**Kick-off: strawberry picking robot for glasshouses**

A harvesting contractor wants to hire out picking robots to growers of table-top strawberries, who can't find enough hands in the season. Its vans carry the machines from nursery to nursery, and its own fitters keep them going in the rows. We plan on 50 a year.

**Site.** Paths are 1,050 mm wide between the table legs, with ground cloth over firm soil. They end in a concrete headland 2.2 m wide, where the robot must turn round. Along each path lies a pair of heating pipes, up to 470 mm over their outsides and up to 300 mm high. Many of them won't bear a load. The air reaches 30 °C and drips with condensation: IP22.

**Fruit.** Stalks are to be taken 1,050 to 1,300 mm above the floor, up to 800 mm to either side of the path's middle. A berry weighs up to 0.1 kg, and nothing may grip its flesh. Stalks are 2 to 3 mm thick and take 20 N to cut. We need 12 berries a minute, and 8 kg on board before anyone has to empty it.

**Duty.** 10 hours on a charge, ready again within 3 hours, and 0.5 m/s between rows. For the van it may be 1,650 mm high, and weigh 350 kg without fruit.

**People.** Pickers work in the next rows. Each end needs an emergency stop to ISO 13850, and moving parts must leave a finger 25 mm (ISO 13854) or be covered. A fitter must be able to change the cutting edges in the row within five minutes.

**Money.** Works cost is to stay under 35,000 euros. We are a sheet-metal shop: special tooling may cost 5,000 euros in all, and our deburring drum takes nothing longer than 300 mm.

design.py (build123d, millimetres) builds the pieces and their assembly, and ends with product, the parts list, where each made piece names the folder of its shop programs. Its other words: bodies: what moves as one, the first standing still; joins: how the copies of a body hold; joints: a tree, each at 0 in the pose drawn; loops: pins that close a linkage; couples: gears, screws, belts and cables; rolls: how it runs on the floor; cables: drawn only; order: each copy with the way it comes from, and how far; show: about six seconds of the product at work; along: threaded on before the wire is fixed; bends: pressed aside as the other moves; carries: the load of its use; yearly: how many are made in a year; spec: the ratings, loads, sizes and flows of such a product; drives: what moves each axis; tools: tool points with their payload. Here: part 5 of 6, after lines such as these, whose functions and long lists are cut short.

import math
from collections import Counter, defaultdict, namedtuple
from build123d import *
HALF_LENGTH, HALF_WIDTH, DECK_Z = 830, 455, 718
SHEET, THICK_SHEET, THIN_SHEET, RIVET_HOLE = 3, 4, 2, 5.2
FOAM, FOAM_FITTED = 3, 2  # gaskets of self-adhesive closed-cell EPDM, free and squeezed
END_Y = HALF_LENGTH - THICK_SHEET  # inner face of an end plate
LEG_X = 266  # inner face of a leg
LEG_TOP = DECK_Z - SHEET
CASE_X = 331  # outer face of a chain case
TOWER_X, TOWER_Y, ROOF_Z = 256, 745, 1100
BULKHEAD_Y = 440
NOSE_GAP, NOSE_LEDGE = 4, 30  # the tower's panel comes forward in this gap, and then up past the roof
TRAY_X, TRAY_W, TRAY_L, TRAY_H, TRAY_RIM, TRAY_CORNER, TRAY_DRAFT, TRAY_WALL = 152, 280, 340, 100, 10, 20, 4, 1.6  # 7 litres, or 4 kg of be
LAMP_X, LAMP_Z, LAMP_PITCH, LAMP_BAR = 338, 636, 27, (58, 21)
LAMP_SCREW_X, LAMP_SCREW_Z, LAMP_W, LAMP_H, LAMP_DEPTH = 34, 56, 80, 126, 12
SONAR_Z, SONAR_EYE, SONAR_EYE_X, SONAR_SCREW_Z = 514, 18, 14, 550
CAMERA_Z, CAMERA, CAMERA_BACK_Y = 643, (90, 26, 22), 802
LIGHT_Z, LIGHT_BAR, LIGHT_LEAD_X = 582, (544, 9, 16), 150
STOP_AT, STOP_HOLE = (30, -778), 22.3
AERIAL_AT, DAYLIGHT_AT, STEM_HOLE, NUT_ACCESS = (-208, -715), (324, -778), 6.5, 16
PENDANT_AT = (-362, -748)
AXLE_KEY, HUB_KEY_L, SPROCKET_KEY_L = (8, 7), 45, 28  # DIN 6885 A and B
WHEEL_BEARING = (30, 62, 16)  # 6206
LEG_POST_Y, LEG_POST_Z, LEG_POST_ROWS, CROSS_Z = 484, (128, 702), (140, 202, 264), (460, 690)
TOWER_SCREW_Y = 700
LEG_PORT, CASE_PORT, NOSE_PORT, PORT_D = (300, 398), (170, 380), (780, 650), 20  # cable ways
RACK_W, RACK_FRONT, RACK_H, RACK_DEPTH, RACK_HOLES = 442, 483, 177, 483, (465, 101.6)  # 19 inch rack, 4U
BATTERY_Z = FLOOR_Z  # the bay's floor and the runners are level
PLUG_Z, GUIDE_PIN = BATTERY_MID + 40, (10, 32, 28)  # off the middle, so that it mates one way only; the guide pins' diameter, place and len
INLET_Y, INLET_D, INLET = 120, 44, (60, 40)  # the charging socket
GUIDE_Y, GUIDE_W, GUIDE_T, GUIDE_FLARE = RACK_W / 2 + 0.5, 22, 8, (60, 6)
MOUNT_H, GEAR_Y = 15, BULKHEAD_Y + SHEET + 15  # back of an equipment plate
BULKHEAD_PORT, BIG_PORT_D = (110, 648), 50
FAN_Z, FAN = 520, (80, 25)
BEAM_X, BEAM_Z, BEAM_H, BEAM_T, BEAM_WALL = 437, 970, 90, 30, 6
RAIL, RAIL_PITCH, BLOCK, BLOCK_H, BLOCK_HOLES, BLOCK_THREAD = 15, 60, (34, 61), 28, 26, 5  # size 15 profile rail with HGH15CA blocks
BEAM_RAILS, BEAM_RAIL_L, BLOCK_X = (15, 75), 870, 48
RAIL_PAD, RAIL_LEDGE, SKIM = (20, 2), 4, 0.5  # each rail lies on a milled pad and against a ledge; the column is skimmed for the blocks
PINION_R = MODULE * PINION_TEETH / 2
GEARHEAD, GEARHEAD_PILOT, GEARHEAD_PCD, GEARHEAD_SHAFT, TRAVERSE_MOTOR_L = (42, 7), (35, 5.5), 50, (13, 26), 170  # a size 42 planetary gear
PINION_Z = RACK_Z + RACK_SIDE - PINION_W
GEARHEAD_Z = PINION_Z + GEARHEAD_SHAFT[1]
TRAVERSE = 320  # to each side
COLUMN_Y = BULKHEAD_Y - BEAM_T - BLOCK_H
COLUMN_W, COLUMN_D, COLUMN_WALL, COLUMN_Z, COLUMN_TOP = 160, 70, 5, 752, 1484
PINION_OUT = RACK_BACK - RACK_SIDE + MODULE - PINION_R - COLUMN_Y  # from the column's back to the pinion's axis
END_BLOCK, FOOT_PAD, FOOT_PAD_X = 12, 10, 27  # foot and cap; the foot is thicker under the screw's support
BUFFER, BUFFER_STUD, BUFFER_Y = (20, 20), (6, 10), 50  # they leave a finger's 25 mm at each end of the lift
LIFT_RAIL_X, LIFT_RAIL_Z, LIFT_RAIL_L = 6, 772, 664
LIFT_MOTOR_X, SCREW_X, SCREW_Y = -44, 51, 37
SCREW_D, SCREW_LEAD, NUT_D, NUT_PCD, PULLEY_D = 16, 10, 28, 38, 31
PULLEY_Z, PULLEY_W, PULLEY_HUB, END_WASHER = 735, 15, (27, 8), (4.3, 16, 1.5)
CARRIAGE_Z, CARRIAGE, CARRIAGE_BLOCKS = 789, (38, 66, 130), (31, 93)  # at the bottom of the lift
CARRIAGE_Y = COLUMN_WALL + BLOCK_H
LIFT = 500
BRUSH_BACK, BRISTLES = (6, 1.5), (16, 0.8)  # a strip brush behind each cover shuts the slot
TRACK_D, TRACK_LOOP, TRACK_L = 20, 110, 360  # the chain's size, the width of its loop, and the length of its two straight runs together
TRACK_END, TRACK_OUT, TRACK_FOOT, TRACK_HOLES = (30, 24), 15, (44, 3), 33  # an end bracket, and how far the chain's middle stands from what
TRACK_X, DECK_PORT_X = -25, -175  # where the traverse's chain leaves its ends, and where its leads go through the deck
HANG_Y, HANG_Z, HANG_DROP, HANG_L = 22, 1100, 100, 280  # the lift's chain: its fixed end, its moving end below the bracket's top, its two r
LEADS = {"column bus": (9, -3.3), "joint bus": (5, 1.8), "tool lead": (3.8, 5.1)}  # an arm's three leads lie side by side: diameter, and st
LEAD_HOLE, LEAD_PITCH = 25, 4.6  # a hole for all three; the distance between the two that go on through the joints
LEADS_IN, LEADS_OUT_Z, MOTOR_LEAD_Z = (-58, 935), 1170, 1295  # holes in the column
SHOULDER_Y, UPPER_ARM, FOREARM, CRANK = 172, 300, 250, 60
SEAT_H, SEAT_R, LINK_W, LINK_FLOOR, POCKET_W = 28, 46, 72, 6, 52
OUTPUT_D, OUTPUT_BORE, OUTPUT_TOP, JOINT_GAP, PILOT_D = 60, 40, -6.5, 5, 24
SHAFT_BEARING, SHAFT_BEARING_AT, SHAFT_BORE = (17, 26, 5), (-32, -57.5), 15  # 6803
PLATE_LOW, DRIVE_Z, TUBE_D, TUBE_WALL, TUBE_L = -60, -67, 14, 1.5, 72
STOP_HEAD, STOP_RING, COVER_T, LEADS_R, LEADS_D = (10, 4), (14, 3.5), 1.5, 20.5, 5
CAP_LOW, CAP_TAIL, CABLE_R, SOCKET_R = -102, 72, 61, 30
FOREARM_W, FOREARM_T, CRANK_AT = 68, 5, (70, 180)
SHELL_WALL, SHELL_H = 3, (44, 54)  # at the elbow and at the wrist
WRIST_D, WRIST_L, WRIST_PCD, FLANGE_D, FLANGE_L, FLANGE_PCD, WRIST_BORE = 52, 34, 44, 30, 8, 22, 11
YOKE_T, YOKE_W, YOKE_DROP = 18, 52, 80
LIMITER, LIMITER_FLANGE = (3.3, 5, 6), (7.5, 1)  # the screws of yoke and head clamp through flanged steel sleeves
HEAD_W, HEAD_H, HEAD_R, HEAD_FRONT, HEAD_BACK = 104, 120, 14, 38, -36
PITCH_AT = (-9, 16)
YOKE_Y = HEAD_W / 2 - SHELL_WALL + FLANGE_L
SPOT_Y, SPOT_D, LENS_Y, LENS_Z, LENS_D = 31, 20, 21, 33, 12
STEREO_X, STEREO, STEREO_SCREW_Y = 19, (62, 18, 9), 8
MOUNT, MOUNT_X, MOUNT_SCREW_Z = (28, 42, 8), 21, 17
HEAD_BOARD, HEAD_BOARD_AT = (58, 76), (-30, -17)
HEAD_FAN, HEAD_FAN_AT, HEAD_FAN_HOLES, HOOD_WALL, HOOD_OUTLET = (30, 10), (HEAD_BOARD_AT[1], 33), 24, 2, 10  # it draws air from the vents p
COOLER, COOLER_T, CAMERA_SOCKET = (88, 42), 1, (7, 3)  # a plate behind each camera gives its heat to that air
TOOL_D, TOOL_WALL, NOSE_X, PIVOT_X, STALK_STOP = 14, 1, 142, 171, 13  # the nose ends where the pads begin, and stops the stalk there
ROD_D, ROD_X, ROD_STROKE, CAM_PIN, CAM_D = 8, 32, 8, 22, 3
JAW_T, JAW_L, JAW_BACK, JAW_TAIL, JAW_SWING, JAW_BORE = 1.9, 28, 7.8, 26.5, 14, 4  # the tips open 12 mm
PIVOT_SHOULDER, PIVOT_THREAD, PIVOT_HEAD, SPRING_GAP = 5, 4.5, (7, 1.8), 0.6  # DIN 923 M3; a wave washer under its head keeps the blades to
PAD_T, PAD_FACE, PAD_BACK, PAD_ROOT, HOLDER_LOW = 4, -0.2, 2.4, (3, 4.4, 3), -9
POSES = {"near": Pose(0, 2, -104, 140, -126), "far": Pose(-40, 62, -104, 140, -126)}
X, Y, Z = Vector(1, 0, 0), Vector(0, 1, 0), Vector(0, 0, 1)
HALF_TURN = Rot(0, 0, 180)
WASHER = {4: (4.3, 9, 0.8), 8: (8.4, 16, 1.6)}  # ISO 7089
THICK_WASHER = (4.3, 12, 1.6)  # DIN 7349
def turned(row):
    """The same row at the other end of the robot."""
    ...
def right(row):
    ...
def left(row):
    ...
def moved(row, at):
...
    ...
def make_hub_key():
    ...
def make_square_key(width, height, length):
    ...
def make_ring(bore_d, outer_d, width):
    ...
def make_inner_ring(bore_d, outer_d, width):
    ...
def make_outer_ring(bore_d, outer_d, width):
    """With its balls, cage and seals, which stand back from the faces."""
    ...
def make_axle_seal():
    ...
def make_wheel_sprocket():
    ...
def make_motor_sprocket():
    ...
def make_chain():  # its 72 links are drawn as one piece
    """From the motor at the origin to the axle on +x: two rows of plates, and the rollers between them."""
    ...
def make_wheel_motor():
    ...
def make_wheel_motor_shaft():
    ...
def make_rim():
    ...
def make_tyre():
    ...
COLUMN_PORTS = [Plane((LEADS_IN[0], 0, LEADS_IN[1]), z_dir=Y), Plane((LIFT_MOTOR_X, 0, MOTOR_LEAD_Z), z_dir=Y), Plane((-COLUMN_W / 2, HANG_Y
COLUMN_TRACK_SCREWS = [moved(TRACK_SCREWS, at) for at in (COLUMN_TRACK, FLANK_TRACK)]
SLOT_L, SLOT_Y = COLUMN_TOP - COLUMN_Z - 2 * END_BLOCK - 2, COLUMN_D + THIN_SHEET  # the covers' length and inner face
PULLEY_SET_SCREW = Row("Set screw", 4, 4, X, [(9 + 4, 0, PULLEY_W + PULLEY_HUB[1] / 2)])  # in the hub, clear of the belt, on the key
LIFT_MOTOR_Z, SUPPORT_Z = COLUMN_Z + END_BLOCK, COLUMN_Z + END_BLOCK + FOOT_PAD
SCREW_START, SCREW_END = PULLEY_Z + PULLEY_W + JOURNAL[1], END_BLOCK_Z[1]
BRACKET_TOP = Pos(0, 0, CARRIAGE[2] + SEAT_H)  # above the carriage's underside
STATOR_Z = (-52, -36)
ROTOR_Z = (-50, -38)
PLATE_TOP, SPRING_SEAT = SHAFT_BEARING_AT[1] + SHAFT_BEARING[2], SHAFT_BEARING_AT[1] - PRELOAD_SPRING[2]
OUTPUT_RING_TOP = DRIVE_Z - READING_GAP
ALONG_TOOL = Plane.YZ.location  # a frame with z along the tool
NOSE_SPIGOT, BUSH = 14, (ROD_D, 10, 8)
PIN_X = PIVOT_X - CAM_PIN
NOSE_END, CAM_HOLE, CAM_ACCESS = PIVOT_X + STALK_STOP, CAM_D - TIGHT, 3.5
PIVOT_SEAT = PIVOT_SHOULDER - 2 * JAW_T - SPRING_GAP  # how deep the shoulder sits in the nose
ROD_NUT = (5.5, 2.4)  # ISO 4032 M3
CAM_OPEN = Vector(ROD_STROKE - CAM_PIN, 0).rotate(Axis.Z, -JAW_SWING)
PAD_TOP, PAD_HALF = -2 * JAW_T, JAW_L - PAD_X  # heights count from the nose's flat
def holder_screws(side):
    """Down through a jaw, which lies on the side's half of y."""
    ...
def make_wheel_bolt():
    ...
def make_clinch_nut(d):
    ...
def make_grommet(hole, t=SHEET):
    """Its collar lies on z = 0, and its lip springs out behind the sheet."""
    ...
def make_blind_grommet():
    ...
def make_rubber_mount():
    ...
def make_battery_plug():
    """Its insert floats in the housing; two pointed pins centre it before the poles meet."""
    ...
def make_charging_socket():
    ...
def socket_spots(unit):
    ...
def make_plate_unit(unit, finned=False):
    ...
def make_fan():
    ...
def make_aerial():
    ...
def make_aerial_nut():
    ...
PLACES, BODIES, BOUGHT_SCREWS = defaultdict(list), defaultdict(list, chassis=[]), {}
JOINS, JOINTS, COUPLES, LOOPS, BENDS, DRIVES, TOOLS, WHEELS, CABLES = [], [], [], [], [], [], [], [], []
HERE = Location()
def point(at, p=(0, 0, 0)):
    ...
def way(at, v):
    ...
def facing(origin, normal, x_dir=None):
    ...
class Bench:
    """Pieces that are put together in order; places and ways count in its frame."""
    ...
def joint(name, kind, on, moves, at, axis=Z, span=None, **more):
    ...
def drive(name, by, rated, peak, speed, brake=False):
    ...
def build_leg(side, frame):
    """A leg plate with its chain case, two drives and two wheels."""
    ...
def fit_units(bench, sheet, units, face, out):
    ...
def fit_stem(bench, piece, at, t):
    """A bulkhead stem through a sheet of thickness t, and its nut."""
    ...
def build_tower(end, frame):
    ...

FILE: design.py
def build_end(end, frame):
    """An end plate with its lamps and sensors."""
    nose = Bench(f"{end} end plate", frame)
    nose.put("End plate")
    fascia = Bench(f"{end} nose channel", frame)
    channel = fascia.put("Nose channel")
    fascia.clinch(channel, NOSE_SCREWS, 2 * SHEET)
    nose.take(fascia, Y, 100)
    nose.fasten(END_NOSE)
    nose.put("Cable bush", facing((LIGHT_LEAD_X, SHEET - END_Y, LIGHT_Z), -Y), Y, 10, join=(channel, "press"))
    eye = Bench(f"{end} row camera", frame)
    eye.put("Camera bracket")
    eye.put("Row camera", facing((0, -CAMERA_BACK_Y, CAMERA_Z), -Y, X), -Y, 40)
    eye.fasten(CAMERA_SCREWS)
    nose.take(eye, Y, 100)
    nose.fasten(END_CAMERA)
    nose.put("Light bar", facing((0, -HALF_LENGTH, LIGHT_Z), -Y, X), -Y, 20)
    nose.fasten(LIGHT_SCREWS)
    nose.put("Nose deck", HERE, Z, 20)
    nose.fasten(NOSE_SCREWS)
    button = nose.put("Stop button", Pos(*STOP_AT, DECK_Z), Z, 20)
    nose.put("Stop contacts", Pos(*STOP_AT, DECK_Z), [-Z * 15, Y * 80], join=(button, "snap"))  # the maker's latch and clamp screw
    for s in (1, -1):
        inward = Vector(s * KNEE_IN.X, 0, KNEE_IN.Z)
        nose.put("Knee", facing((s * KNEE_MID.X, -END_Y, KNEE_MID.Z), inward.cross(Y), inward), Y, 50)
        nose.put("Sonar", facing((s * LAMP_X, -END_Y, SONAR_Z), -Y, X), Y, 40)
    nose.fasten(END_KNEE, END_SONAR, moved(END_SONAR, OTHER_SONAR))
    lamp = facing((LAMP_X, -END_Y, LAMP_Z), -Y, X)
    for piece, depth in (("Lamp lens", SHEET), ("Lamp baffle", SHEET + LAMP_DEPTH), ("Status board", SHEET + LAMP_DEPTH + 1.6)):
        nose.put(piece, lamp * Pos(0, 0, -depth), Y, 40)
    nose.fasten(END_LAMP)
    nose.put_all("Lock nut", [at * Rot(180, 0, 0) for at in seats(END_LAMP, THICK_SHEET + SHEET + LAMP_DEPTH + 1.6)], Y, 16)
    return nose


def build_joint(name, frame, angle, fixed, moving):
    """A joint module, ready to go into its seat from below."""
    rotor = f"{name} rotor"
    motor = Bench(f"{name} motor", frame, fixed)
    housing = motor.put("Motor housing")
    stator = motor.put("Stator", HERE, -Z, 40, join=(housing, "glue"))
    rings = [("Shaft bearing outer ring", fixed), ("Shaft bearing inner ring", rotor)]
    front = motor.unit(rings, Pos(0, 0, SHAFT_BEARING_AT[0]), Z, 30)
    motor.put("Bearing ring", HERE, Z, 20)
    motor.fasten(BEARING_RING_SCREWS)
    spindle = Bench(f"{name} spindle", frame, rotor)
    shaft = spindle.put("Motor shaft")
    magnets = spindle.put("Rotor", Pos(0, 0, ROTOR_Z[0]), -Z, 40, join=(shaft, "glue"))
    rear = spindle.unit(rings, Pos(0, 0, SHAFT_BEARING_AT[1]), -Z, 30)
    motor.take(spindle, -Z, 60)
    motor.put("Preload spring", Pos(0, 0, SPRING_SEAT), -Z, 20)
    plate = motor.put("Bearing plate", HERE, -Z, 30)
    motor.put("Lead sleeve", Pos(-LEADS_R, 0, PLATE_LOW), -Z, 12, join=(plate, "press"))
    JOINS.extend([[front[1], shaft, "press"], [rear[1], shaft, "press"], [front[0], housing, "press"]])
    motor.put("Motor encoder ring", HERE, -Z, 20, rotor, (shaft, "glue"))
    motor.put("Servo drive", HERE, -Z, 30)
    motor.fasten(DRIVE_SCREWS)
    motor.put("Shaft spacer", HERE, Z, 20, rotor)
    turn = Rot(0, 0, angle)
    case, output, wave = motor.copy("Gear case"), motor.copy("Gear output", turn, moving), motor.copy("Wave generator", HERE, rotor)
    motor.step([case, output, wave], Z, 30)
    JOINS.append([wave, shaft, "glue"])
    centre = Bench(f"{name} hub", frame * turn, moving)
    hub = centre.put("Output hub")
    tube = centre.put("Cable tube", HERE, -Z, 30, join=(hub, "press"))
    centre.put("V-ring", HERE, -Z, 70, join=(tube, "press"))
    motor.take(centre, Z, 100)
    motor.put("Output encoder ring", Pos(0, 0, OUTPUT_RING_TOP - 3), -Z, 20, moving, (tube, "press"))  # it pulls off, to free the drive
    joint(rotor, "hinge", fixed, rotor, frame * Pos(0, 0, ROTOR_Z[1]))
    COUPLES.append({"follows": rotor, "drive": name, "ratio": -50, "between": [wave, output], "unit": True})
    return motor, (stator, magnets)


def seat_joint(bench, module, at):
    bench.screw_in("Stop screw, thread lock", SEAT_STOPS, at)
    bench.take(module, -Z, 60)
    bench.fasten(GEAR_SCREWS, at=at)
    cap = bench.put("Joint cap", at, -Z, 90)
    bench.fasten(CAP_SCREWS, at=at)
    return cap


def fit_stops(bench, row):
    for screw, at in zip(bench.screw_in("Stop screw, thread lock", row), seats(row)):
        bench.put("Stop ring", at * Pos(0, 0, STOP_HEAD[1] - STOP_RING[1]), row.out, 8, join=(screw, "press"))


def build_jaws(end, frame):
    """Both jaws with their pads; they come off the nose together, by one screw."""
    pivot = frame * Pos(PIVOT_X, 0, 0)
    jaws = Bench(f"{end} jaws", pivot)
    for s, which in ((1, "upper"), (-1, "lower")):
        name, turn = f"{end} {which} jaw", Rot(90 - 90 * s, 0, 0)
        half = Bench(name, pivot, name)
        holder, pad = half.put(f"{which.title()} pad holder"), Pos(0, 0, PAD_TOP - PAD_T / 2) * turn
        if s > 0:
            half.put("Jaw pad", pad, -Y, 10, join=(holder, "snap"))
        else:
            half.put("Jaw pad", pad, Z, 10)  # the jaw closes its pocket
        half.put("Jaw", Pos(0, 0, -JAW_T) * turn, Z, 10)
        half.fasten(holder_screws(s))
        jaws.take(half, -Y if s < 0 else None, 20)
        joint(name, "hinge", f"{end} head", name, pivot * Pos(0, 0, (s - 2) * JAW_T / 2), Z * s, [0, JAW_SWING])
        LOOPS.append({"between": [name, f"{end} push rod"], "type": "slot", "at": point(frame, (PIN_X, 0, (s - 2) * JAW_T / 2)), "axis": way(frame, Z), "along": way(pivot * turn, (CAM_OPEN + X * CAM_PIN).normalized())})
    return jaws


def build_head(end, frame):
    body, rod_body = f"{end} head", f"{end} push rod"
    tool = Bench(f"{end} snips", frame * ALONG_TOOL, body)
    seat = Pos(0, 0, MOUNT_X)
    actuator, ram = tool.unit([("Snip actuator", None), ("Snip ram", rod_body)], seat)
    mount = tool.put("Tool mount", seat, Z, 30)
    tool.fasten(SNIP_SCREWS, at=ALONG_TOOL.inverse())
    tool.put("Rod nut", Pos(0, 0, ROD_X - ROD_NUT[1]), Z, 20, rod_body)
    rod = tool.put("Push rod", HERE, Z, 20, rod_body)  # it is turned until its flat is level, and locked by the nut; the ram homes on the cam slots' ends, and its spare stroke takes up the rod's length
    tube = tool.put("Tool tube", HERE, Z, 150, join=(mount, "glue"))
    tip = Bench(f"{end} tool nose", tool.frame, body)
    nose = tip.put("Tool nose", join=(tube, "glue"))  # while the adhesive sets, a stepped pin through its access hole and the rod keeps both flats parallel
    tip.put("Rod bush", Pos(0, 0, NOSE_X - NOSE_SPIGOT), -Z, 20, join=(nose, "press"))
    tool.take(tip, Z, 40)
    tool.put("Cam pin", facing((0, -ROD_D / 2, PIN_X), Y), -Y, 20, rod_body, (rod, "press"))
    head = Bench(f"{end} head", frame, body)
    shell = head.put("Head shell")
    head.put_all("Brass insert", [facing((MOUNT_X + MOUNT[2], 0, z), -X) for _, _, z in MOUNT_SCREWS.points], -X, 80, join=(shell, "press"))  # knurled, and melted in
    head.put_all("Spot lamp", [facing((HEAD_FRONT - 9, s * SPOT_Y, 0), X) for s in (1, -1)], X, 20, join=(shell, "glue"))
    head.put_all("Stereo camera", [Pos(STEREO_X, 0, s * LENS_Z) * ALONG_TOOL for s in (1, -1)], -X, 80)
    head.put_all("Camera cooler", (HERE, Pos(2 * STEREO_X - COOLER_T, 0, 0) * Rot(0, 180, 0)), -X, 80)
    head.fasten(STEREO_SCREWS, FACE_SCREW)
    head.put_all("Short limiter", seats(moved(PITCH_SCREWS, PITCH_SEAT), SHELL_WALL + LIMITER_FLANGE[1]), Y, 8, join=(shell, "press"))
    pitch = head.unit([("Wrist actuator", None), ("Wrist flange", f"{end} yoke")], PITCH_SEAT, [-Y * 10, -X * 80])
    head.fasten(PITCH_SCREWS, at=PITCH_SEAT)
    head.take(tool, -X, 240)
    head.fasten(MOUNT_SCREWS)
    head.take(build_jaws(end, frame), -Z, 20)
    under = Pos(PIVOT_X, 0, PIVOT_SEAT - PIVOT_SHOULDER)
    head.put("Wave washer", under, -Z, 10)
    head.put("Pivot screw, thread lock", under * Rot(180, 0, 0), -Z, 14)
    lid = Bench(f"{end} head lid", frame, body)
    lid.put("Head lid")
    lid.put("Head fan", Pos(HEAD_BACK, *HEAD_FAN_AT) * ALONG_TOOL, X, 20)
    lid.fasten(HEAD_FAN_SCREWS)
    lid.put("Head board", Pos(*HEAD_BOARD_AT, 0) * ALONG_TOOL, X, 20)
    lid.fasten(HEAD_BOARD_SCREWS)
    head.take(lid, -X, 40)
    head.fasten(LID_SCREWS)
    joint(f"{end} snips", "slide", body, rod_body, frame * Pos(NOSE_X - NOSE_SPIGOT + BUSH[2] / 2, 0, 0), X, [0, ROD_STROKE])
    drive(f"{end} snips", (actuator, ram), 45, 60, 35)  # it finds its zero at the shut end of the cam slots
    TOOLS.append({"on": nose, "at": point(frame, (NOSE_END, 0, 0)), "payload_kg": 0.1})
    return head, pitch


ArmFrames = namedtuple("ArmFrames", "column carriage shoulder upper elbow fore yoke head")


def arm_frames(frame, pose):
    column = frame * Pos(pose.traverse, -COLUMN_Y, 0)
    carriage = column * Pos(0, 0, CARRIAGE_Z + pose.lift)
    shoulder = carriage * BRACKET_TOP * SHOULDER_SEAT
    upper = shoulder * Pos(0, 0, JOINT_GAP) * Rot(0, 0, pose.shoulder)
    fore = upper * ELBOW_SEAT * Pos(0, 0, JOINT_GAP) * Rot(0, 0, pose.elbow)
    yoke = fore * Pos(FOREARM, 0, CRANK + FOREARM_T - FLANGE_L) * Rot(0, 0, pose.yaw)
    return ArmFrames(column, carriage, shoulder, upper, upper * ELBOW_SEAT, fore, yoke, yoke * Pos(-PITCH_AT[0], 0, -YOKE_DROP - PITCH_AT[1]))

def build_column(end, f):
    """The column with its lift, up to the shoulder's seat."""
    body, lifted, screw_body, motor_body, pinion_body = (f"{end} {n}" for n in ("column", "carriage", "ball screw", "lift motor shaft", "pinion"))
    column = Bench(f"{end} column", f.column, body)
    channel = column.put("Column")
    for port in COLUMN_PORTS:
        column.put("Column grommet", port.location, -port.z_dir, 12, join=(channel, "snap"))
    for at in (COLUMN_TRACK, FLANK_TRACK):
        column.put("Chain end", at, Vector(way(at, Z)), 20)
    column.fasten(*COLUMN_TRACK_SCREWS)
    blocks = [facing((s * BLOCK_X, SKIM - BLOCK_H, BEAM_Z + z), Y, X) for s in (1, -1) for z in BEAM_RAILS]
    column.put_all("Rail block", blocks, -Y)
    column.put_all("Thick washer", seats(BLOCK_SCREWS, THICK_WASHER[2]), Y, 8)
    column.fasten(BLOCK_SCREWS)
    column.put("Stop bar", HERE, -Y, 40)
    column.fasten(STOP_BAR_SCREWS)
    gear = Bench(f"{end} traverse drive", f.column, body)
    seat, pinion_at = (Pos(LIFT_MOTOR_X, -PINION_OUT, z) for z in (GEARHEAD_Z, PINION_Z))
    traverse = [gear.copy("Traverse motor", seat), gear.copy("Traverse shaft", pinion_at, pinion_body)]
    gear.step(traverse)
    pinion = gear.put("Pinion", pinion_at, -Z, 30, pinion_body)
    gear.hold_on_shaft(pinion_at, pinion_body)
    gear.put("Traverse mount", HERE, -Z, 40)
    gear.fasten(TRAVERSE_SCREWS)
    column.take(gear, -Y, 60)
    column.fasten(TRAVERSE_MOUNT_SCREWS)
    column.put("Lift rail", facing((LIFT_RAIL_X, COLUMN_WALL, LIFT_RAIL_Z + LIFT_RAIL_L / 2), Y, Z), Y, 80)
    column.fasten(LIFT_RAIL_SCREWS)
    slide = Bench(f"{end} carriage", f.carriage, lifted)
    carriage = slide.put("Carriage")
    slide.put_all("Rail block", [facing((LIFT_RAIL_X, COLUMN_WALL, z), Y, Z) for z in CARRIAGE_BLOCKS], -Y)
    slide.fasten(CARRIAGE_SCREWS)
    bracket = slide.put("Shoulder bracket", BRACKET_TOP, Z, 40)
    slide.fasten(BRACKET_SCREWS, BRACKET_OUTER_SCREWS, at=BRACKET_TOP)
    axis = Pos(SCREW_X, SCREW_Y, 0)
    nut, screw = slide.copy("Ball nut", axis * Pos(0, 0, CARRIAGE[2])), slide.copy("Ball screw", f.carriage.inverse() * f.column * axis, screw_body)
    slide.step([nut, screw], -Z, 600)
    slide.fasten(NUT_SCREWS, at=BRACKET_TOP)
    column.take(slide, Z, 750)
    foot = Bench(f"{end} column foot", f.column * Pos(0, 0, COLUMN_Z), body)
    foot.put("Column foot")
    motor_axis, low = Pos(LIFT_MOTOR_X, SCREW_Y, 0), Pos(0, 0, PULLEY_Z)
    motor = Bench(f"{end} lift motor", f.column * motor_axis, body)
    lift = motor.unit([("Lift motor", None), ("Lift motor shaft", motor_body)], Pos(0, 0, LIFT_MOTOR_Z))
    small = motor.put("Motor pulley", low, -Z, 30, motor_body)
    motor.fasten(PULLEY_SET_SCREW, at=low, body=motor_body)
    foot.take(motor, Z, 50)
    support = foot.unit([("Screw support", None), ("Support sleeve", screw_body)], axis * Pos(0, 0, END_BLOCK + FOOT_PAD), Z, 40)
    foot.fasten_on_washers(LIFT_MOTOR_SCREWS)
    foot.fasten(SUPPORT_SCREWS)
    foot.put("Lift buffer", Pos(LIFT_RAIL_X, BUFFER_Y, END_BLOCK), Z, 20)
    column.take(foot, -Z, 170)
    JOINS.append([support[1], screw, "press"])  # drawn up against the screw's shoulder by the support's own lock nut
    column.fasten(BLOCK_BACK, BLOCK_SIDE, at=Pos(0, 0, COLUMN_Z))
    big = column.put("Screw pulley", axis * low, -Z, 30, screw_body)
    column.hold_on_shaft(axis * low, screw_body)
    belt = column.put("Lift belt", Pos((LIFT_MOTOR_X + SCREW_X) / 2, SCREW_Y, PULLEY_Z + 3), in_place="wound")  # an endless belt that goes on with its pulleys
    column.put("Belt guard", Pos(0, 0, COLUMN_Z), -Z, 40)
    column.fasten(GUARD_SCREWS, at=Pos(0, 0, COLUMN_Z))
    _, inner = column.unit([("Top bearing outer ring", None), ("Top bearing inner ring", screw_body)], axis * Pos(0, 0, SCREW_END), Z, 30)
    JOINS.append([inner, screw, "press"])
    top = Bench(f"{end} column cap", f.column * Pos(0, 0, END_BLOCK_Z[1]), body)
    top.put("Column cap")
    top.put("Lift buffer", Pos(LIFT_RAIL_X, BUFFER_Y, 0) * Rot(180, 0, 0), -Z, 20)  # over the shoulder bracket
    column.take(top, Z, 40)
    column.fasten(BLOCK_BACK, BLOCK_SIDE, at=Pos(0, 0, END_BLOCK_Z[1]))
    for s, at in ((1, HERE), (-1, COVER_FLIP)):
        cover = Bench(f"{end} column cover {s}", f.column * at, body)
        sheet = cover.put("Column cover")
        brush = cover.put(f"{end.title()} slot brush", at.inverse() * Pos(0, SLOT_Y - BRUSH_BACK[1] / 2, 0) * Rot(0, 0, 90 - 90 * s), -Y, 10, join=(sheet, "glue"))
        BENDS.extend([[brush, carriage], [brush, bracket]])
        column.take(cover, X * s, 100)
        column.fasten(SIDE_COVER_SCREWS, at=at)
    reach = Bench(f"{end} chain arm", f.carriage * BRACKET_TOP, lifted)
    reach.clinch(reach.put("Chain arm"), moved(TRACK_SCREWS, BRACKET_TRACK), TRACK_FOOT[1] + SHEET)
    reach.put("Chain end", BRACKET_TRACK, -X, 20)
    reach.fasten(TRACK_SCREWS, at=BRACKET_TRACK)
    column.take(reach, -Z, 30)
    column.fasten(TRACK_ARM_SCREWS, at=f.column.inverse() * reach.frame, body=lifted)
    joint(screw_body, "hinge", body, screw_body, f.column * axis * Pos(0, 0, SUPPORT_Z))
    joint(motor_body, "hinge", body, motor_body, f.column * motor_axis * Pos(0, 0, LIFT_MOTOR_Z))
    joint(pinion_body, "hinge", body, pinion_body, f.column * seat)
    COUPLES.append({"follows": screw_body, "drive": f"{end} lift", "ratio": -360 / SCREW_LEAD, "between": [screw, nut], "unit": True})
    COUPLES.append({"follows": motor_body, "drive": screw_body, "between": [small, big], "belt": belt})
    drive(f"{end} traverse", traverse, 130, 300, 390, brake=True)
    drive(f"{end} lift", lift, 250, 750, 500, brake=True)  # what the motor can do; its drive is to be set to no more than 50 N downward and 184 N upward, to spare the shoulder's gear
    return column, pinion


def build_arm(end, frame):
    """A beam with its column and the whole arm."""
    pose = POSES[end]
    f = arm_frames(frame, pose)
    lifted, upper_body, fore_body, yoke_body, head_body = (f"{end} {n}" for n in ("carriage", "upper arm", "forearm", "yoke", "head"))
    span = lambda low, high, now: [low - now, high - now]
    joint(f"{end} traverse", "slide", "chassis", f"{end} column", f.column * Pos(0, -BLOCK_H / 2, BEAM_Z + BEAM_H / 2), X, span(-TRAVERSE, TRAVERSE, pose.traverse))
    joint(f"{end} lift", "slide", f"{end} column", lifted, f.carriage * Pos(LIFT_RAIL_X, CARRIAGE_Y - BLOCK_H / 2, sum(CARRIAGE_BLOCKS) / 2), Z, span(0, LIFT, pose.lift))
    joint(f"{end} shoulder", "hinge", lifted, upper_body, f.shoulder, Z, span(-120, 120, pose.shoulder))
    joint(f"{end} elbow", "hinge", upper_body, fore_body, f.elbow, Z, span(-145, 145, pose.elbow))
    joint(f"{end} wrist yaw", "hinge", fore_body, yoke_body, f.yoke, Z, span(-150, 150, pose.yaw))
    joint(f"{end} wrist pitch", "hinge", yoke_body, head_body, f.head * PITCH_SEAT, Z, [-45, 75])
    column, pinion = build_column(end, f)
    module, motor = build_joint(f"{end} shoulder", f.shoulder, pose.shoulder, lifted, upper_body)
    column.body = lifted
    cap = seat_joint(column, module, (at := f.column.inverse() * f.shoulder))
    column.put("Strain relief", at * Pos(-SOCKET_R, 0, CAP_LOW), -Z, 12, join=(cap, "snap"))
    drive(f"{end} shoulder", motor, 11, 23, 180)
    upper = Bench(f"{end} upper arm", f.upper, upper_body)
    link = upper.put("Upper link")
    fit_stops(upper, LINK_STOPS)
    upper.put("Link grommet", Pos(UPPER_ARM - CABLE_R, 0, 0), -Z, 12, join=(link, "snap"))
    module, motor = build_joint(f"{end} elbow", f.elbow, pose.elbow, upper_body, fore_body)
    seat_joint(upper, module, ELBOW_SEAT)
    drive(f"{end} elbow", motor, 11, 23, 240)
    column.take(upper, Z, 30)
    column.fasten(UPPER_ARM_SCREWS, at=(at := f.column.inverse() * f.upper), body=upper_body)
    column.put("Link cover", at, Z, 20, upper_body)
    column.fasten(LINK_COVER_SCREWS, at=at, body=upper_body)
    fore = Bench(f"{end} forearm", f.fore, fore_body)
    fore.put("Forearm plate")
    fit_stops(fore, FOREARM_STOP)
    fore.put_all("Forearm rib", (HERE, Pos(0, -2 * RIB_Y, 0)), Z)
    fore.fasten(RIB_TIP_SCREWS)
    yaw = [fore.copy("Wrist actuator", WRIST_SEAT), fore.copy("Wrist flange", f.fore.inverse() * f.yoke * Pos(0, 0, FLANGE_L) * Rot(180, 0, 0), yoke_body)]
    fore.step(yaw, Z, 30)
    fore.fasten(YAW_SCREWS, at=WRIST_SEAT)
    wrist = Bench(f"{end} yoke", f.yoke, yoke_body)
    yoke = wrist.put("Yoke")
    for row in (YOKE_TOP, YOKE_SIDE):
        wrist.put_all("Compression limiter", seats(row, YOKE_GRIP), row.out, 22, join=(yoke, "press"))
    fore.take(wrist, -Z, 30)
    fore.fasten(YOKE_TOP, at=(at := f.fore.inverse() * f.yoke), body=yoke_body)
    head, pitch = build_head(end, f.head)
    fore.take(head, Vector(way(at, -Y)), 30)
    fore.fasten(YOKE_SIDE, at=at, body=yoke_body)
    drive(f"{end} wrist yaw", yaw, 1.5, 3.3, 300)
    drive(f"{end} wrist pitch", pitch, 1.5, 3.3, 300)
    column.take(fore, Z, 200)
    column.fasten(FOREARM_SCREWS, RIB_ROOT_SCREWS, at=(at := f.column.inverse() * f.fore), body=fore_body)
    column.put("Forearm shell", at, Z, 130, fore_body)
    column.fasten(SHELL_SCREWS, at=at, body=fore_body)
    beam = Bench(f"{end} arm", frame)
    beam.put("Beam")
    beam.put_all("Beam rail", [facing((0, BEAM_FACE + SKIM, BEAM_Z + z), Y, X) for z in BEAM_RAILS], Y)
    beam.fasten(BEAM_RAIL_SCREWS)
    rack = beam.put("Rack", HERE, Z, 30)
    beam.fasten(RACK_FIXING)
    beam.take(column, -X if pose.traverse >= 0 else X, 900)
    for s, at in ((1, HERE), (-1, Pos(0, 0, 2 * BEAM_Z + BEAM_H) * Rot(0, 180, 0))):
        stop = Bench(f"{end} beam cap {s}", frame * at)
        stop.put("Beam cap")
        stop.screw_in("Traverse buffer", STOP_BUFFER)
        beam.take(stop, X * s, 40)
        beam.fasten(BEAM_CAP_SCREWS, at=at)
    COUPLES.append({"follows": f"{end} pinion", "drive": f"{end} traverse", "ratio": -round(math.degrees(1 / PINION_R), 4), "between": [pinion, rack], "unit": True})
    return beam


def build_robot():
    robot = Bench("robot")
    both = (("near", HERE), ("far", HALF_TURN))
    pan = Bench("belly")
    pan.put("Belly pan")
    for s, frame in ((1, HERE), (-1, HALF_TURN)):
        runner = Bench(f"runner {s}", frame)
        runner.clinch(runner.put("Runner"), GUIDE_SCREWS, GUIDE_T + SHEET)
        runner.put("Battery guide", HERE if s > 0 else Pos(0, 0, 2 * BATTERY_Z + GUIDE_T) * Rot(0, 180, 0), Z, 20)
        runner.fasten(GUIDE_SCREWS)
        pan.take(runner, Z, 60)
        pan.fasten(RUNNER_RIVETS, at=frame)
    robot.take(pan)
    for side, frame, out in (("right", HERE, X), ("left", HALF_TURN, -X)):
        robot.take(build_leg(side, frame), out, 100)
        robot.fasten(PAN_RIVETS, at=frame)
    plug = Bench("battery plug", HALF_TURN)
    plug.put("Plug plate")
    plug.put("Battery plug", HERE, -X, 30)
    plug.put("Charging socket", HERE, -X, 40)
    plug.fasten(PLUG_SCREWS, INLET_SCREWS)
    robot.take(plug, -X, 250)
    robot.fasten(RACK_SCREWS, at=HALF_TURN)
    for end, frame in both:
        out = Vector(way(frame, -Y))
        robot.take(build_tower(end, frame), out, 420)
        robot.put_all("Tower spacer", [frame * facing((s * TOWER_X, -(LEG_POST_Y + TOWER_SCREW_Y) / 2, z), X * s, Y) for s in (1, -1) for z in CROSS_Z], out, 400)
        robot.fasten(PORTAL_SCREWS, left(PORTAL_SCREWS), at=frame)
        robot.fasten_inside(TOWER_LEG, frame, -X * 30, -X * 85 - Y * 5, -Y * 400)
    deck = Bench("deck")
    sheet = deck.put("Deck")
    fit_units(deck, sheet, DECK_UNITS, UNDER_DECK, -Z)
    for _, frame in both:
        deck.put("Sealing grommet", frame * facing((DECK_PORT_X, -COLUMN_Y - TRACK_OUT, DECK_Z), -Z, X), Z, 12, join=(sheet, "snap"))
        deck.clinch(sheet, moved(DECK_TRACK_SCREWS, frame), TRACK_FOOT[1] + SHEET)
        deck.put("Chain end", frame * DECK_TRACK, Z, 20)
        deck.fasten(DECK_TRACK_SCREWS, at=frame)
        deck.clinch(sheet, moved(HATCH_SCREWS, frame), THIN_SHEET + FOAM_FITTED + SHEET)
        deck.put("Hatch gasket", frame, Z, 20, join=(sheet, "glue"))
        deck.put("Deck hatch", frame, Z, 20)
        deck.fasten(HATCH_SCREWS, at=frame)
    robot.take(deck, Z, 500)
    robot.fasten(DECK_SCREWS, turned(DECK_SCREWS))
    stand = robot.put("Tray stand", HERE, Z, 500)
    robot.fasten(STAND_SCREWS, turned(STAND_SCREWS))
    robot.put_all("Fruit tray", [Pos(s * TRAY_X, 0, DECK_Z + TRAY_H) for s in (1, -1)], Z, 300, join=(sheet, "rests"))
    for end, frame in both:
        robot.take(build_arm(end, frame), Z, 800)
        robot.fasten_inside(BEAM_SCREWS._replace(points=BEAM_SCREWS.points[::2]), frame, -Y * 150, -X * 60 - Z * 100, -Y * 300)
    pods = {}
    for end, frame in both:
        out = Vector(way(frame, -Y))
        robot.take(build_end(end, frame), out, 160)
        robot.fasten(END_LEG, END_FENDER, at=frame)
        for s, piece, back in ((1, "Pod", HERE), (-1, "Left pod", HALF_TURN * POD_FLIP)):
            pod = Bench(f"{end} pod {s}", frame)
            pods[end, s] = sheet = pod.put(piece)
            rows = [row if s > 0 else left(row) for row in (right(END_POD), POD_BACK, POD_TOP, POD_LEG, POD_SPARE)]
            pod.clinch(sheet, rows[0], THICK_SHEET + SHEET)
            pod.clinch(sheet, rows[1], 2 * SHEET)
            pod.clinch(sheet, rows[4], SHEET)
            pod.fasten(rows[4])
            if (end, s) == ("near", 1):
                fit_stem(pod, "Daylight sensor", Pos(*DAYLIGHT_AT, DECK_Z), SHEET)
            elif s > 0:
                pod.put("Pod plug", Pos(*DAYLIGHT_AT, DECK_Z), Z, 12, join=(sheet, "snap"))
            robot.take(pod, Vector(way(frame, X * s)), 220)
            robot.fasten(rows[0], rows[2], at=frame)
            robot.put("Pod back", frame * back, Vector(way(frame, X * s)), 220)
            robot.fasten(rows[1], rows[3], at=frame)
        robot.put("Tower panel", frame, [out * (NOSE_GAP - 0.5), Z * 750])  # it lifts out for work on the electrics
        robot.screw_in("Wing screw, thread lock", TOWER_PANEL, frame)
    robot.put("Battery", HERE, X, 700)
    robot.fasten(RACK_SCREWS)
    robot.put("Hand controller", Pos(*PENDANT_AT, DECK_Z), Z, 100, join=(pods["near", -1], "rests"))
    return robot.steps


def placed(piece, shape):
    return [at * shape for at in PLACES[piece]]


ORDER = build_robot()



RED, DARK, GREY, ORANGE = "#a3201c rubber", "black rubber", "#9a9a9a rubber", "#d06a1c rubber"
ENDS = {"near": HERE, "far": HALF_TURN}


def run(at, *corners, body="chassis", radius=None):
    return [(body, Vector(point(at, p)), radius) for p in corners]


def cable(d, finish, corners):
    """Straight from corner to corner, and round each with its own radius or one of three diameters."""
    ways = [(b[1] - a[1]).normalized() for a, b in zip(corners, corners[1:])]
    through = [(*corners[0][:2], ways[0])]
    for (body, p, radius), u, v in zip(corners[1:], ways, ways[1:]):
        back = (radius or 3 * d + 0.1) * math.tan(math.radians(u.get_angle(v)) / 2)
        through += [(body, p - u * back, u), (body, p + v * back, v)]
    through.append((*corners[-1][:2], ways[-1]))
    kept = [t for t, before in zip(through, [None] + through) if before is None or (t[1] - before[1]).length > 0.5]
    CABLES.append({"d": d, "finish": finish, "through": [[body, point(HERE, p), way(HERE, u)] for body, p, u in kept]})


def tail(end, spot, depth):
    """From a place on a tower's equipment plate straight out to a depth in the tower."""
    x, z, height = spot
    return run(ENDS[end], (x, -GEAR_Y - SHEET - height, z), (x, -depth, z))


def socket(name, k):
    unit = {**COMPUTER_UNITS, **POWER_UNITS}[name]
    x, z = socket_spots(unit)[k]
    return unit.x + x, unit.z + z, unit.d + SOCKET_L


def stud(name, side):
    unit = POWER_UNITS[name]
    return unit.x + side * STUD_X, unit.z, unit.d


def coil(name):
    unit = POWER_UNITS[name]
    return unit.x, unit.z + unit.h / 2 - 3, 20


def terminal(name):
    x, z = FUSE_BOARD_PLUGS[name]
    return FUSE_BOARD_AT[0] + x, FUSE_BOARD_AT[1] + z, STANDOFF_H - SHEET + 1.6


def jumper(end, d, finish, a, b, depth):
    cable(d, finish, tail(end, a, depth) + tail(end, b, depth)[::-1])


def lane(side, k):
    """Six lanes lead through the bulkheads' ports on each side; x and z."""
    return ring(26, 6, 0, 0, (side * BULKHEAD_PORT[0], BULKHEAD_PORT[1]))[k][:2]


def into_hull(end, spot, depth, side, k, to_y):
    """Out of a tower along a lane, as far as to_y."""
    x, z = lane(side, k)
    return tail(end, spot, depth) + run(HERE, (x, depth if end == "far" else -depth, z), (x, to_y, z))


def junction_socket(k, out=0):
    """On the box's near end, or out from it."""
    return JUNCTION_SOCKETS[k], -DECK_UNITS["Arm junction box"].h / 2 - SOCKET_L - out, LEG_TOP - JUNCTION_SOCKET_Z


def to_junction(end, spot, depth, side, k):
    """From a tower to the junction box's outer socket on that side."""
    s = 1 if end == "near" else -1
    outer = 4 if side * s > 0 else 0
    return into_hull(end, spot, depth, side, k, -s * 220) + run(ENDS[end], junction_socket(outer, 50), junction_socket(outer))


def drive_socket(k, out=0):
    """Of the right wheel drive, or out from it."""
    unit = LEG_UNITS["Wheel drive"]
    x, z = socket_spots(unit)[k]
    return point(ON_LEG, (unit.x + x, unit.z + z, unit.d + SOCKET_L + out))


def to_wheel_drive(end, spot, depth, side, k, plug):
    last = run(HERE if side > 0 else HALF_TURN, drive_socket(plug, 55), drive_socket(plug))
    return into_hull(end, spot, depth, side, k, last[0][1].Y) + last


def through_slot(end, side, dx, dz, *onward):
    """Through a gutter's grommet, beside its middle, and the vent slot into the nose channel."""
    x, z = side * GUTTER_PORT[0] + dx, GUTTER_PORT[1] + dz
    return run(ENDS[end], (x, GUTTER_Y + 28 - dz, z), (x, -NOSE_PORT[0], z), *onward)


def from_stop_button(end):
    (x, y), z = STOP_AT, DECK_Z - 30
    return through_slot(end, -1, 4, 0, (-140, y, GUTTER_PORT[1]), (-80, y, z), (x - 20, y, z))[::-1]


def wire_supply():
    behind, inlet = -RACK_DEPTH / 2, INLET[0] / 2
    for finish, spot, k, dz in ((RED, socket("Main fuse", 0), 0, 9), (DARK, terminal("minus"), 3, -9)):
        cable(7, finish, into_hull("far", spot, 600 + dz, 1, k, 255 + dz) + run(HERE, (behind, 255 + dz, PLUG_Z + dz), (behind, 42, PLUG_Z + dz)))
        cable(6, finish, run(HERE, (behind, inlet - INLET_Y, PLUG_Z + dz), (behind, -42, PLUG_Z + dz)))
    cable(4, GREY, into_hull("far", socket("IO module", 7), 612, -1, 3, -INLET_Y) + run(HERE, (behind, -INLET_Y, BULKHEAD_PORT[1]), (behind, -INLET_Y, PLUG_Z + inlet)))
    jumper("far", 7, RED, socket("Main fuse", 1), stud("Contactor", -1), 548)
    jumper("far", 7, RED, stud("Contactor", 1), stud("Second contactor", -1), 548)
    jumper("far", 7, RED, stud("Second contactor", 1), terminal("plus"), 548)
    jumper("far", 3.5, RED, socket("Main fuse", 2), socket("Converter 24 V", 0), 530)
    jumper("far", 3.5, DARK, terminal("minus"), socket("Converter 24 V", 1), 560)
    jumper("far", 5, DARK, socket("Converter 24 V", 3), socket("Safety relay", 6), 556)
    jumper("far", 5, DARK, socket("Safety relay", 7), socket("Converter 12 V", 0), 596)
    jumper("far", 4, DARK, socket("Converter 24 V", 4), socket("Safety relay", 0), 566)
    jumper("far", 5, DARK, socket("Converter 24 V", 5), socket("IO module", 8), 574)
    jumper("far", 4, DARK, socket("Safety relay", 1), coil("Contactor"), 582)
    jumper("far", 4, DARK, socket("Safety relay", 2), socket("Precharge module", 2), 588)
    jumper("far", 4, DARK, socket("Precharge module", 3), coil("Second contactor"), 540)
    jumper("far", 3.5, RED, stud("Second contactor", -1), socket("Precharge module", 0), 536)
    jumper("far", 3.5, RED, stud("Second contactor", 1), socket("Precharge module", 1), 562)
    cable(4, GREY, into_hull("far", socket("Safety relay", 8), 670, 1, 4, -545) + tail("near", socket("Motion controller", 4), 545)[::-1])
    jumper("far", 4, GREY, socket("Safety relay", 3), socket("IO module", 9), 546)
    cable(5, DARK, from_stop_button("far") + tail("far", socket("Safety relay", 4), 650)[::-1])
    cable(5, DARK, into_hull("far", socket("Safety relay", 5), 640, -1, 4, -620) + from_stop_button("near")[::-1])
    cable(6, DARK, into_hull("far", socket("Converter 24 V", 2), 630, -1, 5, -590) + tail("near", socket("Computer", 0), 590)[::-1])
    cable(6, GREY, into_hull("far", socket("IO module", 0), 560, 1, 5, -560) + tail("near", socket("IO module", 0), 560)[::-1])
    cable(8, ORANGE, to_wheel_drive("far", terminal("right"), 620, 1, 2, 2))
    cable(8, ORANGE, to_wheel_drive("far", terminal("left"), 600, -1, 1, 2))
    cable(8, ORANGE, to_junction("far", terminal("arms"), 610, -1, 2))
    cable(5, DARK, to_junction("far", socket("Converter 12 V", 1), 660, 1, 1))
    cable(5, GREY, to_wheel_drive("near", socket("Motion controller", 3), 560, 1, 2, 3))
    cable(5, GREY, to_wheel_drive("near", socket("Motion controller", 1), 600, -1, 0, 3))
    cable(5, GREY, to_junction("near", socket("Motion controller", 2), 580, 1, 1))
    cable(5, GREY, to_junction("near", socket("Computer", 1), 575, -1, 2))
    jumper("near", 5, GREY, socket("Computer", 4), socket("Motion controller", 0), 565)
    jumper("near", 5, GREY, socket("Computer", 3), socket("Radio", 0), 610)
    jumper("near", 5, GREY, socket("Computer", 2), socket("IO module", 8), 620)
    cable(3, DARK, tail("near", socket("Radio", 1), 640) + run(HERE, (*AERIAL_AT, ROOF_Z - 100), (*AERIAL_AT, ROOF_Z - 10)))


def wire_wheels():
    over, case, plug = BATTERY_Z + RACK_H + 25, (LEG_X + CASE_X) / 2 - 0.5, CASE_X + 66
    for frame in ENDS.values():
        for k, s in enumerate((-1, 1)):
            x, y, z = drive_socket(k, 32)
            across = [(x, y, over), (x, LEG_PORT[0], over)] if s > 0 else []
            down = [(x, *LEG_PORT), (case, *LEG_PORT), (case, *CASE_PORT), (plug, *CASE_PORT), *[point(motor_seat(1), (0, up, plug - CASE_X)) for up in (100, 62)]]
            cable(8, ORANGE, run(frame, drive_socket(k), (x, y, z), *across, *[(a, s * b, c) for a, b, c in down]))

def wire_end(end):
    io = lambda k, depth: tail(end, socket("IO module", k), depth)
    y, z = -NOSE_PORT[0], NOSE_PORT[1]
    board, eye = -END_Y + SHEET + LAMP_DEPTH + 1.6, SONAR_Z + 10
    cable(4, GREY, io(2, 650) + through_slot(end, 1, -3, 2, (60, y + 8, CAMERA_Z), (0, y + 8, CAMERA_Z), (0, -CAMERA_BACK_Y, CAMERA_Z)))
    cable(4, DARK, io(3, 657) + through_slot(end, 1, -3, -4, (LIGHT_LEAD_X, y, LIGHT_Z), (LIGHT_LEAD_X, -HALF_LENGTH, LIGHT_Z)))
    cable(4, DARK, io(4, 664) + through_slot(end, 1, 3, 0, (LAMP_X, y, z), (LAMP_X, y, LAMP_Z + STATUS_PLUG[1]), (LAMP_X, board, LAMP_Z + STATUS_PLUG[1])))
    for k, s in ((5, 1), (6, -1)):
        x = s * (LAMP_X - 20)
        cable(4, DARK, io(k, 636 + 7 * k) + through_slot(end, s, 3 * s, -5, (x, y, z - 5), (x, y, eye), (x, -END_Y + 22, eye)))
    if end == "near":
        cable(3, DARK, io(7, 685) + through_slot(end, 1, 3, 5, (*DAYLIGHT_AT, z + 5), (*DAYLIGHT_AT, DECK_Z - 10)))
    fan = FAN_Z + FAN[0] / 2
    cable(3, DARK, io(1, 525) + run(ENDS[end], (170, -525, fan + 30), (20, -BULKHEAD_Y - 15, fan + 30), (20, -BULKHEAD_Y - 15, fan)))


def wire_pendant():
    """Its long lead hangs over the end plate."""
    x, y = PENDANT_AT
    front, slot, z, port = -HALF_LENGTH - 8, -GUTTER_PORT[0] - 3, DECK_Z + 8, GUTTER_PORT[1] + 4
    loop = [(x, y - 42, DECK_Z + 36), (x, front, DECK_Z + 36), (x - 50, front, 600), (x - 45, front, 450), (-470, front, 300), (-460, front, 150), (-460, front + 20, 150), (-468, front + 20, 290), (-440, front - 6, 420), (x - 10, front - 6, 560),
            (x - 30, front - 6, z), (x - 30, front + 30, z), (slot, front + 30, z), (slot, GUTTER_Y - 14, z), (slot, GUTTER_Y - 14, port), (slot, GUTTER_Y + 16, port)]
    cable(3, DARK, run(HERE, *loop) + tail("near", socket("IO module", 9), 690)[::-1])


def stepped(corners, frame, step):
    return [(body, p + Vector(way(frame, (step, step, step))), radius) for body, p, radius in corners]


def wire_arm(end):
    """Three leads: the column's bus to lift and traverse, the joints' bus from drive to drive, and the tool's lead unbroken to the head."""
    frame, pose = ENDS[end], POSES[end]
    f = arm_frames(frame, pose)
    column, lifted, upper, fore, yoke, head = (f"{end} {n}" for n in ("column", "carriage", "upper arm", "forearm", "yoke", "head"))
    bracket, radius = f.carriage * BRACKET_TOP, TRACK_LOOP / 2
    # the traverse's energy chain lies on the deck behind the column, and the lift's hangs at its flank
    low, high, behind = DECK_Z + TRACK_OUT, DECK_Z + TRACK_OUT + TRACK_LOOP, -COLUMN_Y - TRACK_OUT
    bow = TRACK_X + (TRACK_L + pose.traverse) / 2 + radius
    along = run(frame, (bow, behind, low), radius=radius) + run(frame, (bow, behind, high), body=column, radius=radius)
    flank, hang = -COLUMN_W / 2 - TRACK_OUT, (HANG_Z + bracket.position.Z - HANG_DROP - HANG_L) / 2 - radius
    down = run(f.column, (flank, HANG_Y, hang), (flank, HANG_Y + TRACK_LOOP, hang), body=lifted, radius=radius)
    mouth = lambda at, body: run(at, (0, 0, TRACK_OUT), body=body)
    cable(TRACK_D, "black plastic", mouth(frame * DECK_TRACK, "chassis") + along + mouth(f.column * COLUMN_TRACK, column))
    cable(TRACK_D, "black plastic", mouth(f.column * FLANK_TRACK, column) + down + mouth(bracket * BRACKET_TRACK, lifted))
    (x, z), widest = LEADS_IN, 3 * LEADS["column bus"][0] + 0.1
    to_column = run(frame, (DECK_PORT_X, behind, LEG_TOP - 32), (DECK_PORT_X, behind, low + 38), (TRACK_X - 45, behind, low), radius=widest) + along + run(f.column, (x - 34, -TRACK_OUT, high), body=column, radius=widest)
    abreast = lambda step: x + step * math.sqrt(2)  # in the column's grommet
    outside = HANG_Y + TRACK_LOOP + 42
    to_shoulder = (run(f.column, (x, HANG_Y, LEADS_OUT_Z), (flank, HANG_Y, LEADS_OUT_Z), body=column) + down
                   + run(bracket, (flank, HANG_Y + TRACK_LOOP, -48), (flank, outside, -48), (flank, outside, CAP_LOW - 40), (0, SHOULDER_Y - SOCKET_R, CAP_LOW - 40), body=lifted))
    start = lambda k, step, y: run(frame, junction_socket(k), junction_socket(k, 60)) + stepped(to_column, frame, step) + run(f.column, (abreast(step), step - 26, z), (abreast(step), y, z), body=column)
    motor_top, plug, turn = LIFT_MOTOR_Z + 132, DRIVE_Z - 5, CAP_LOW + 11
    d, step = LEADS["column bus"]
    cable(d, ORANGE, start(1, step, SCREW_Y) + run(f.column, (abreast(step), SCREW_Y, motor_top), body=column))
    cable(d, ORANGE, run(f.column, (LIFT_MOTOR_X, SCREW_Y, motor_top), (LIFT_MOTOR_X, SCREW_Y, MOTOR_LEAD_Z), (LIFT_MOTOR_X, -PINION_OUT, MOTOR_LEAD_Z), (LIFT_MOTOR_X, -PINION_OUT, GEARHEAD_Z + TRAVERSE_MOTOR_L), body=column))
    # through the joints both leads lie loose side by side, to take the twist; s is a lead's side
    half, aslant = LEAD_PITCH / 2, 0.4 * LEAD_PITCH
    in_cap = lambda s, z: stepped(to_shoulder + run(f.shoulder, (-SOCKET_R, 0, z - s * aslant), body=lifted), frame, s * aslant)
    out = ring(2 * SOCKET_R + 6, 1, 0, 60)[0][:2]
    from_drive = lambda at, body: run(at, (*out, plug), (*out, turn), body=body)
    up_the_tube = lambda at, s, z, top, below, above: run(at, (0, s * half, z - JOINT_GAP), body=below) + run(at, (0, s * half, top), body=above)
    to_elbow = lambda s, z: up_the_tube(f.upper, s, z, SEAT_H - 8, lifted, upper) + run(f.elbow, (-CABLE_R, s * half, -8), (-CABLE_R, s * half, z), body=upper)
    to_wrist = lambda s, z: up_the_tube(f.fore, s, z, 25, upper, fore) + run(f.fore, (CRANK_AT[0] - 10, s * half, 25), body=fore)
    wrist, case, level, upright = CRANK + FOREARM_T + WRIST_L, FOREARM - WRIST_D / 2, -13.5, YOKE_Y + 10
    over = lambda s: 11.5 - 2 * s  # above the yaw actuator
    in_yoke = lambda s: (run(f.yoke, (0, -s * half, FLANGE_L + WRIST_L + over(s)), body=fore)
                         + run(f.yoke, (0, -s * half, level - s * half), (0, upright - s * half, level - s * half), (0, upright - s * half, s * half - YOKE_DROP), body=yoke))
    (axis_x, axis_z), board, back = PITCH_AT, HEAD_BOARD_AT[0] + 1.6, HEAD_W / 2 - SHELL_WALL - WRIST_L
    on_board = lambda name, dy=0: (board, HEAD_BOARD_AT[1] + HEAD_PLUGS[name][0] + dy, HEAD_PLUGS[name][1])
    ahead = lambda p, to: (to, *p[1:])
    d, step = LEADS["joint bus"]
    u_turn = 6 * d + 0.4
    top, loop = wrist + over(-1), axis_z - half + u_turn
    cable(d, GREY, start(2, step, HANG_Y) + in_cap(-1, plug))
    cable(d, DARK, from_drive(f.shoulder, lifted) + to_elbow(1, turn) + run(f.elbow, (-SOCKET_R, half, turn), (-SOCKET_R, half, plug), body=upper))
    cable(d, DARK, from_drive(f.elbow, upper) + to_wrist(-1, turn) + run(f.fore, (CRANK_AT[1] - 10, -half, wrist - 25), (case, -half, wrist - 25), body=fore))
    cable(d, DARK, run(f.fore, (case, -half, top - u_turn), (case - u_turn / 2, -half, top - u_turn), (case - u_turn / 2, -half, top), body=fore) + in_yoke(-1)
          + run(f.head, *[(axis_x, back - a, b) for a, b in ((42, loop - u_turn), (42, loop), (20, loop), (6.5, axis_z + 21), (0, axis_z + 21))], body=head))
    d, step = LEADS["tool lead"]
    inner = plug - 3 * d - 0.2
    cable(d, GREY, start(3, step, HANG_Y) + in_cap(1, inner) + to_elbow(-1, inner) + to_wrist(1, inner) + run(f.fore, (CRANK_AT[1] + 25, half, wrist + over(1)), body=fore) + in_yoke(1)
          + run(f.head, (axis_x, on_board("arm")[1], axis_z + half), on_board("arm"), body=head))
    for at, body in ((f.shoulder, lifted), (f.elbow, upper)):
        cable(3, DARK, run(at, (-LEADS_R, 0, STATOR_Z[0]), (-LEADS_R, 0, DRIVE_Z + 1.6), body=body))
    leads = [[on_board("snips"), ahead(on_board("snips"), 0), (0, on_board("snips")[1], -11)]]
    for s in (1, -1):
        lamp, camera = on_board("lamps", 2 * s), on_board(f"{'upper' if s > 0 else 'lower'} camera")
        leads.append([lamp, ahead(lamp, -18), (0, s * SPOT_Y, -20), (15, s * SPOT_Y, -20), (15, s * SPOT_Y, 0), (HEAD_FRONT - 9, s * SPOT_Y, 0)])
        leads.append([camera, ahead(camera, -6), (8, -LENS_Y, s * LENS_Z), (STEREO_X - CAMERA_SOCKET[1], -LENS_Y, s * LENS_Z)])
    for corners in leads:
        cable(3, DARK, run(f.head, *corners, body=head))
    for s, finish in ((1, RED), (-1, DARK)):  # the fan's two wires
        pin = on_board("fan", s)
        rim = (HEAD_BACK, pin[1], HEAD_FAN_AT[1] + HEAD_FAN[0] / 2 - 0.7)
        cable(1.2, finish, run(f.head, pin, ahead(pin, -15), ahead(rim, -15), rim, body=head))


wire_supply()
wire_wheels()
wire_pendant()
for which in ENDS:
    wire_end(which)
    wire_arm(which)

if __name__ == "__main__":
    assembly = Compound(children=[
        *placed("Belly pan", make_belly_pan()),  # Belly pan
        *placed("Runner", make_runner()),  # Runner
        *placed("Battery guide", make_battery_guide()),  # Battery guide
        *placed("Chain case", make_chain_case()),  # Chain case
        *placed("Bearing housing", make_bearing_housing()),  # Bearing housing
        *placed("Wheel bearing outer ring", make_outer_ring(*WHEEL_BEARING)),  # Wheel bearing outer ring
        *placed("Wheel bearing inner ring", make_inner_ring(*WHEEL_BEARING)),  # Wheel bearing inner ring
        *placed("Axle seal", make_axle_seal()),  # Axle seal
        *placed("Axle", make_axle()),  # Axle
        *placed("Bearing spacer", make_bearing_spacer()),  # Bearing spacer
        *placed("Hub key", make_hub_key()),  # Hub key
        *placed("Sprocket key", make_square_key(*AXLE_KEY, SPROCKET_KEY_L)),  # Sprocket key
        *placed("Wheel sprocket", make_wheel_sprocket()),  # Wheel sprocket
        *placed("Axle washer", make_ring(10.5, 40, 4)),  # Axle washer
        *placed("Wheel motor", make_wheel_motor()),  # Wheel motor
        *placed("Wheel motor shaft", make_wheel_motor_shaft()),  # Wheel motor shaft
        *placed("Washer M8", make_ring(*WASHER[8])),  # Washer M8
        *placed("Motor sprocket", make_motor_sprocket()),  # Motor sprocket
        *placed("Chain", make_chain()),  # Chain
        *placed("Case grommet", make_grommet(PORT_D, THICK_SHEET)),  # Case grommet
        *placed("Case spacer", make_case_spacer()),  # Case spacer
        *placed("Leg post", make_leg_post()),  # Leg post
        *placed("Leg plate", make_leg_plate()),  # Leg plate
        *placed("Clinch nut M5", make_clinch_nut(5)),  # Clinch nut M5
        *placed("Clinch nut M6", make_clinch_nut(6)),  # Clinch nut M6
        *placed("Small grommet", make_grommet(PORT_D)),  # Small grommet
        *placed("Blind grommet", make_blind_grommet()),  # Blind grommet
        *placed("Fender", make_fender()),  # Fender
        *placed("Motor cover", make_motor_cover()),  # Motor cover
        *placed("Hub", make_hub()),  # Hub
        *placed("Rim", make_rim()),  # Rim
        *placed("Wheel bolt, thread lock", make_wheel_bolt()),  # Wheel bolt, thread lock
        *placed("Tyre", make_tyre()),  # Tyre
        *placed("Plug plate", make_plug_plate()),  # Plug plate
        *placed("Battery plug", make_battery_plug()),  # Battery plug
        *placed("Charging socket", make_charging_socket()),  # Charging socket
        *placed("Computer plate", make_computer_plate()),  # Computer plate
        *placed("Clinch nut M4", make_clinch_nut(4)),  # Clinch nut M4
        *placed("Computer", make_plate_unit(COMPUTER_UNITS["Computer"], finned=True)),  # Computer
        *placed("Motion controller", make_plate_unit(COMPUTER_UNITS["Motion controller"])),  # Motion controller
        *placed("Radio", make_plate_unit(COMPUTER_UNITS["Radio"])),  # Radio
        *placed("IO module", make_plate_unit(IO_UNIT)),  # IO module
        *placed("Rubber mount", make_rubber_mount()),  # Rubber mount
        *placed("Bulkhead", make_bulkhead()),  # Bulkhead
        *placed("Large grommet", make_grommet(BIG_PORT_D)),  # Large grommet
        *placed("Fan", make_fan()),  # Fan
        *placed("Cross member", make_cross_member()),  # Cross member
        *placed("Tower tray", make_tower_tray()),  # Tower tray
        *placed("Tower roof", make_tower_roof()),  # Tower roof
        *placed("Roof gasket", make_roof_gasket()),  # Roof gasket
        *placed("Slot gutter", make_slot_gutter()),  # Slot gutter
        *placed("Left slot gutter", make_left_slot_gutter()),  # Left slot gutter
        *placed("Gutter grommet", make_grommet(LEAD_HOLE, THIN_SHEET)),  # Gutter grommet
        *placed("Aerial", make_aerial()),  # Aerial
        *placed("Aerial nut", make_aerial_nut()),  # Aerial nut
        *placed("Tower side", make_tower_side()),  # Tower side
        *placed("Left tower side", make_left_tower_side()),  # Left tower side
        *placed("Tower spacer", make_tower_spacer()),  # Tower spacer
        *placed("Power plate", make_power_plate()),  # Power plate
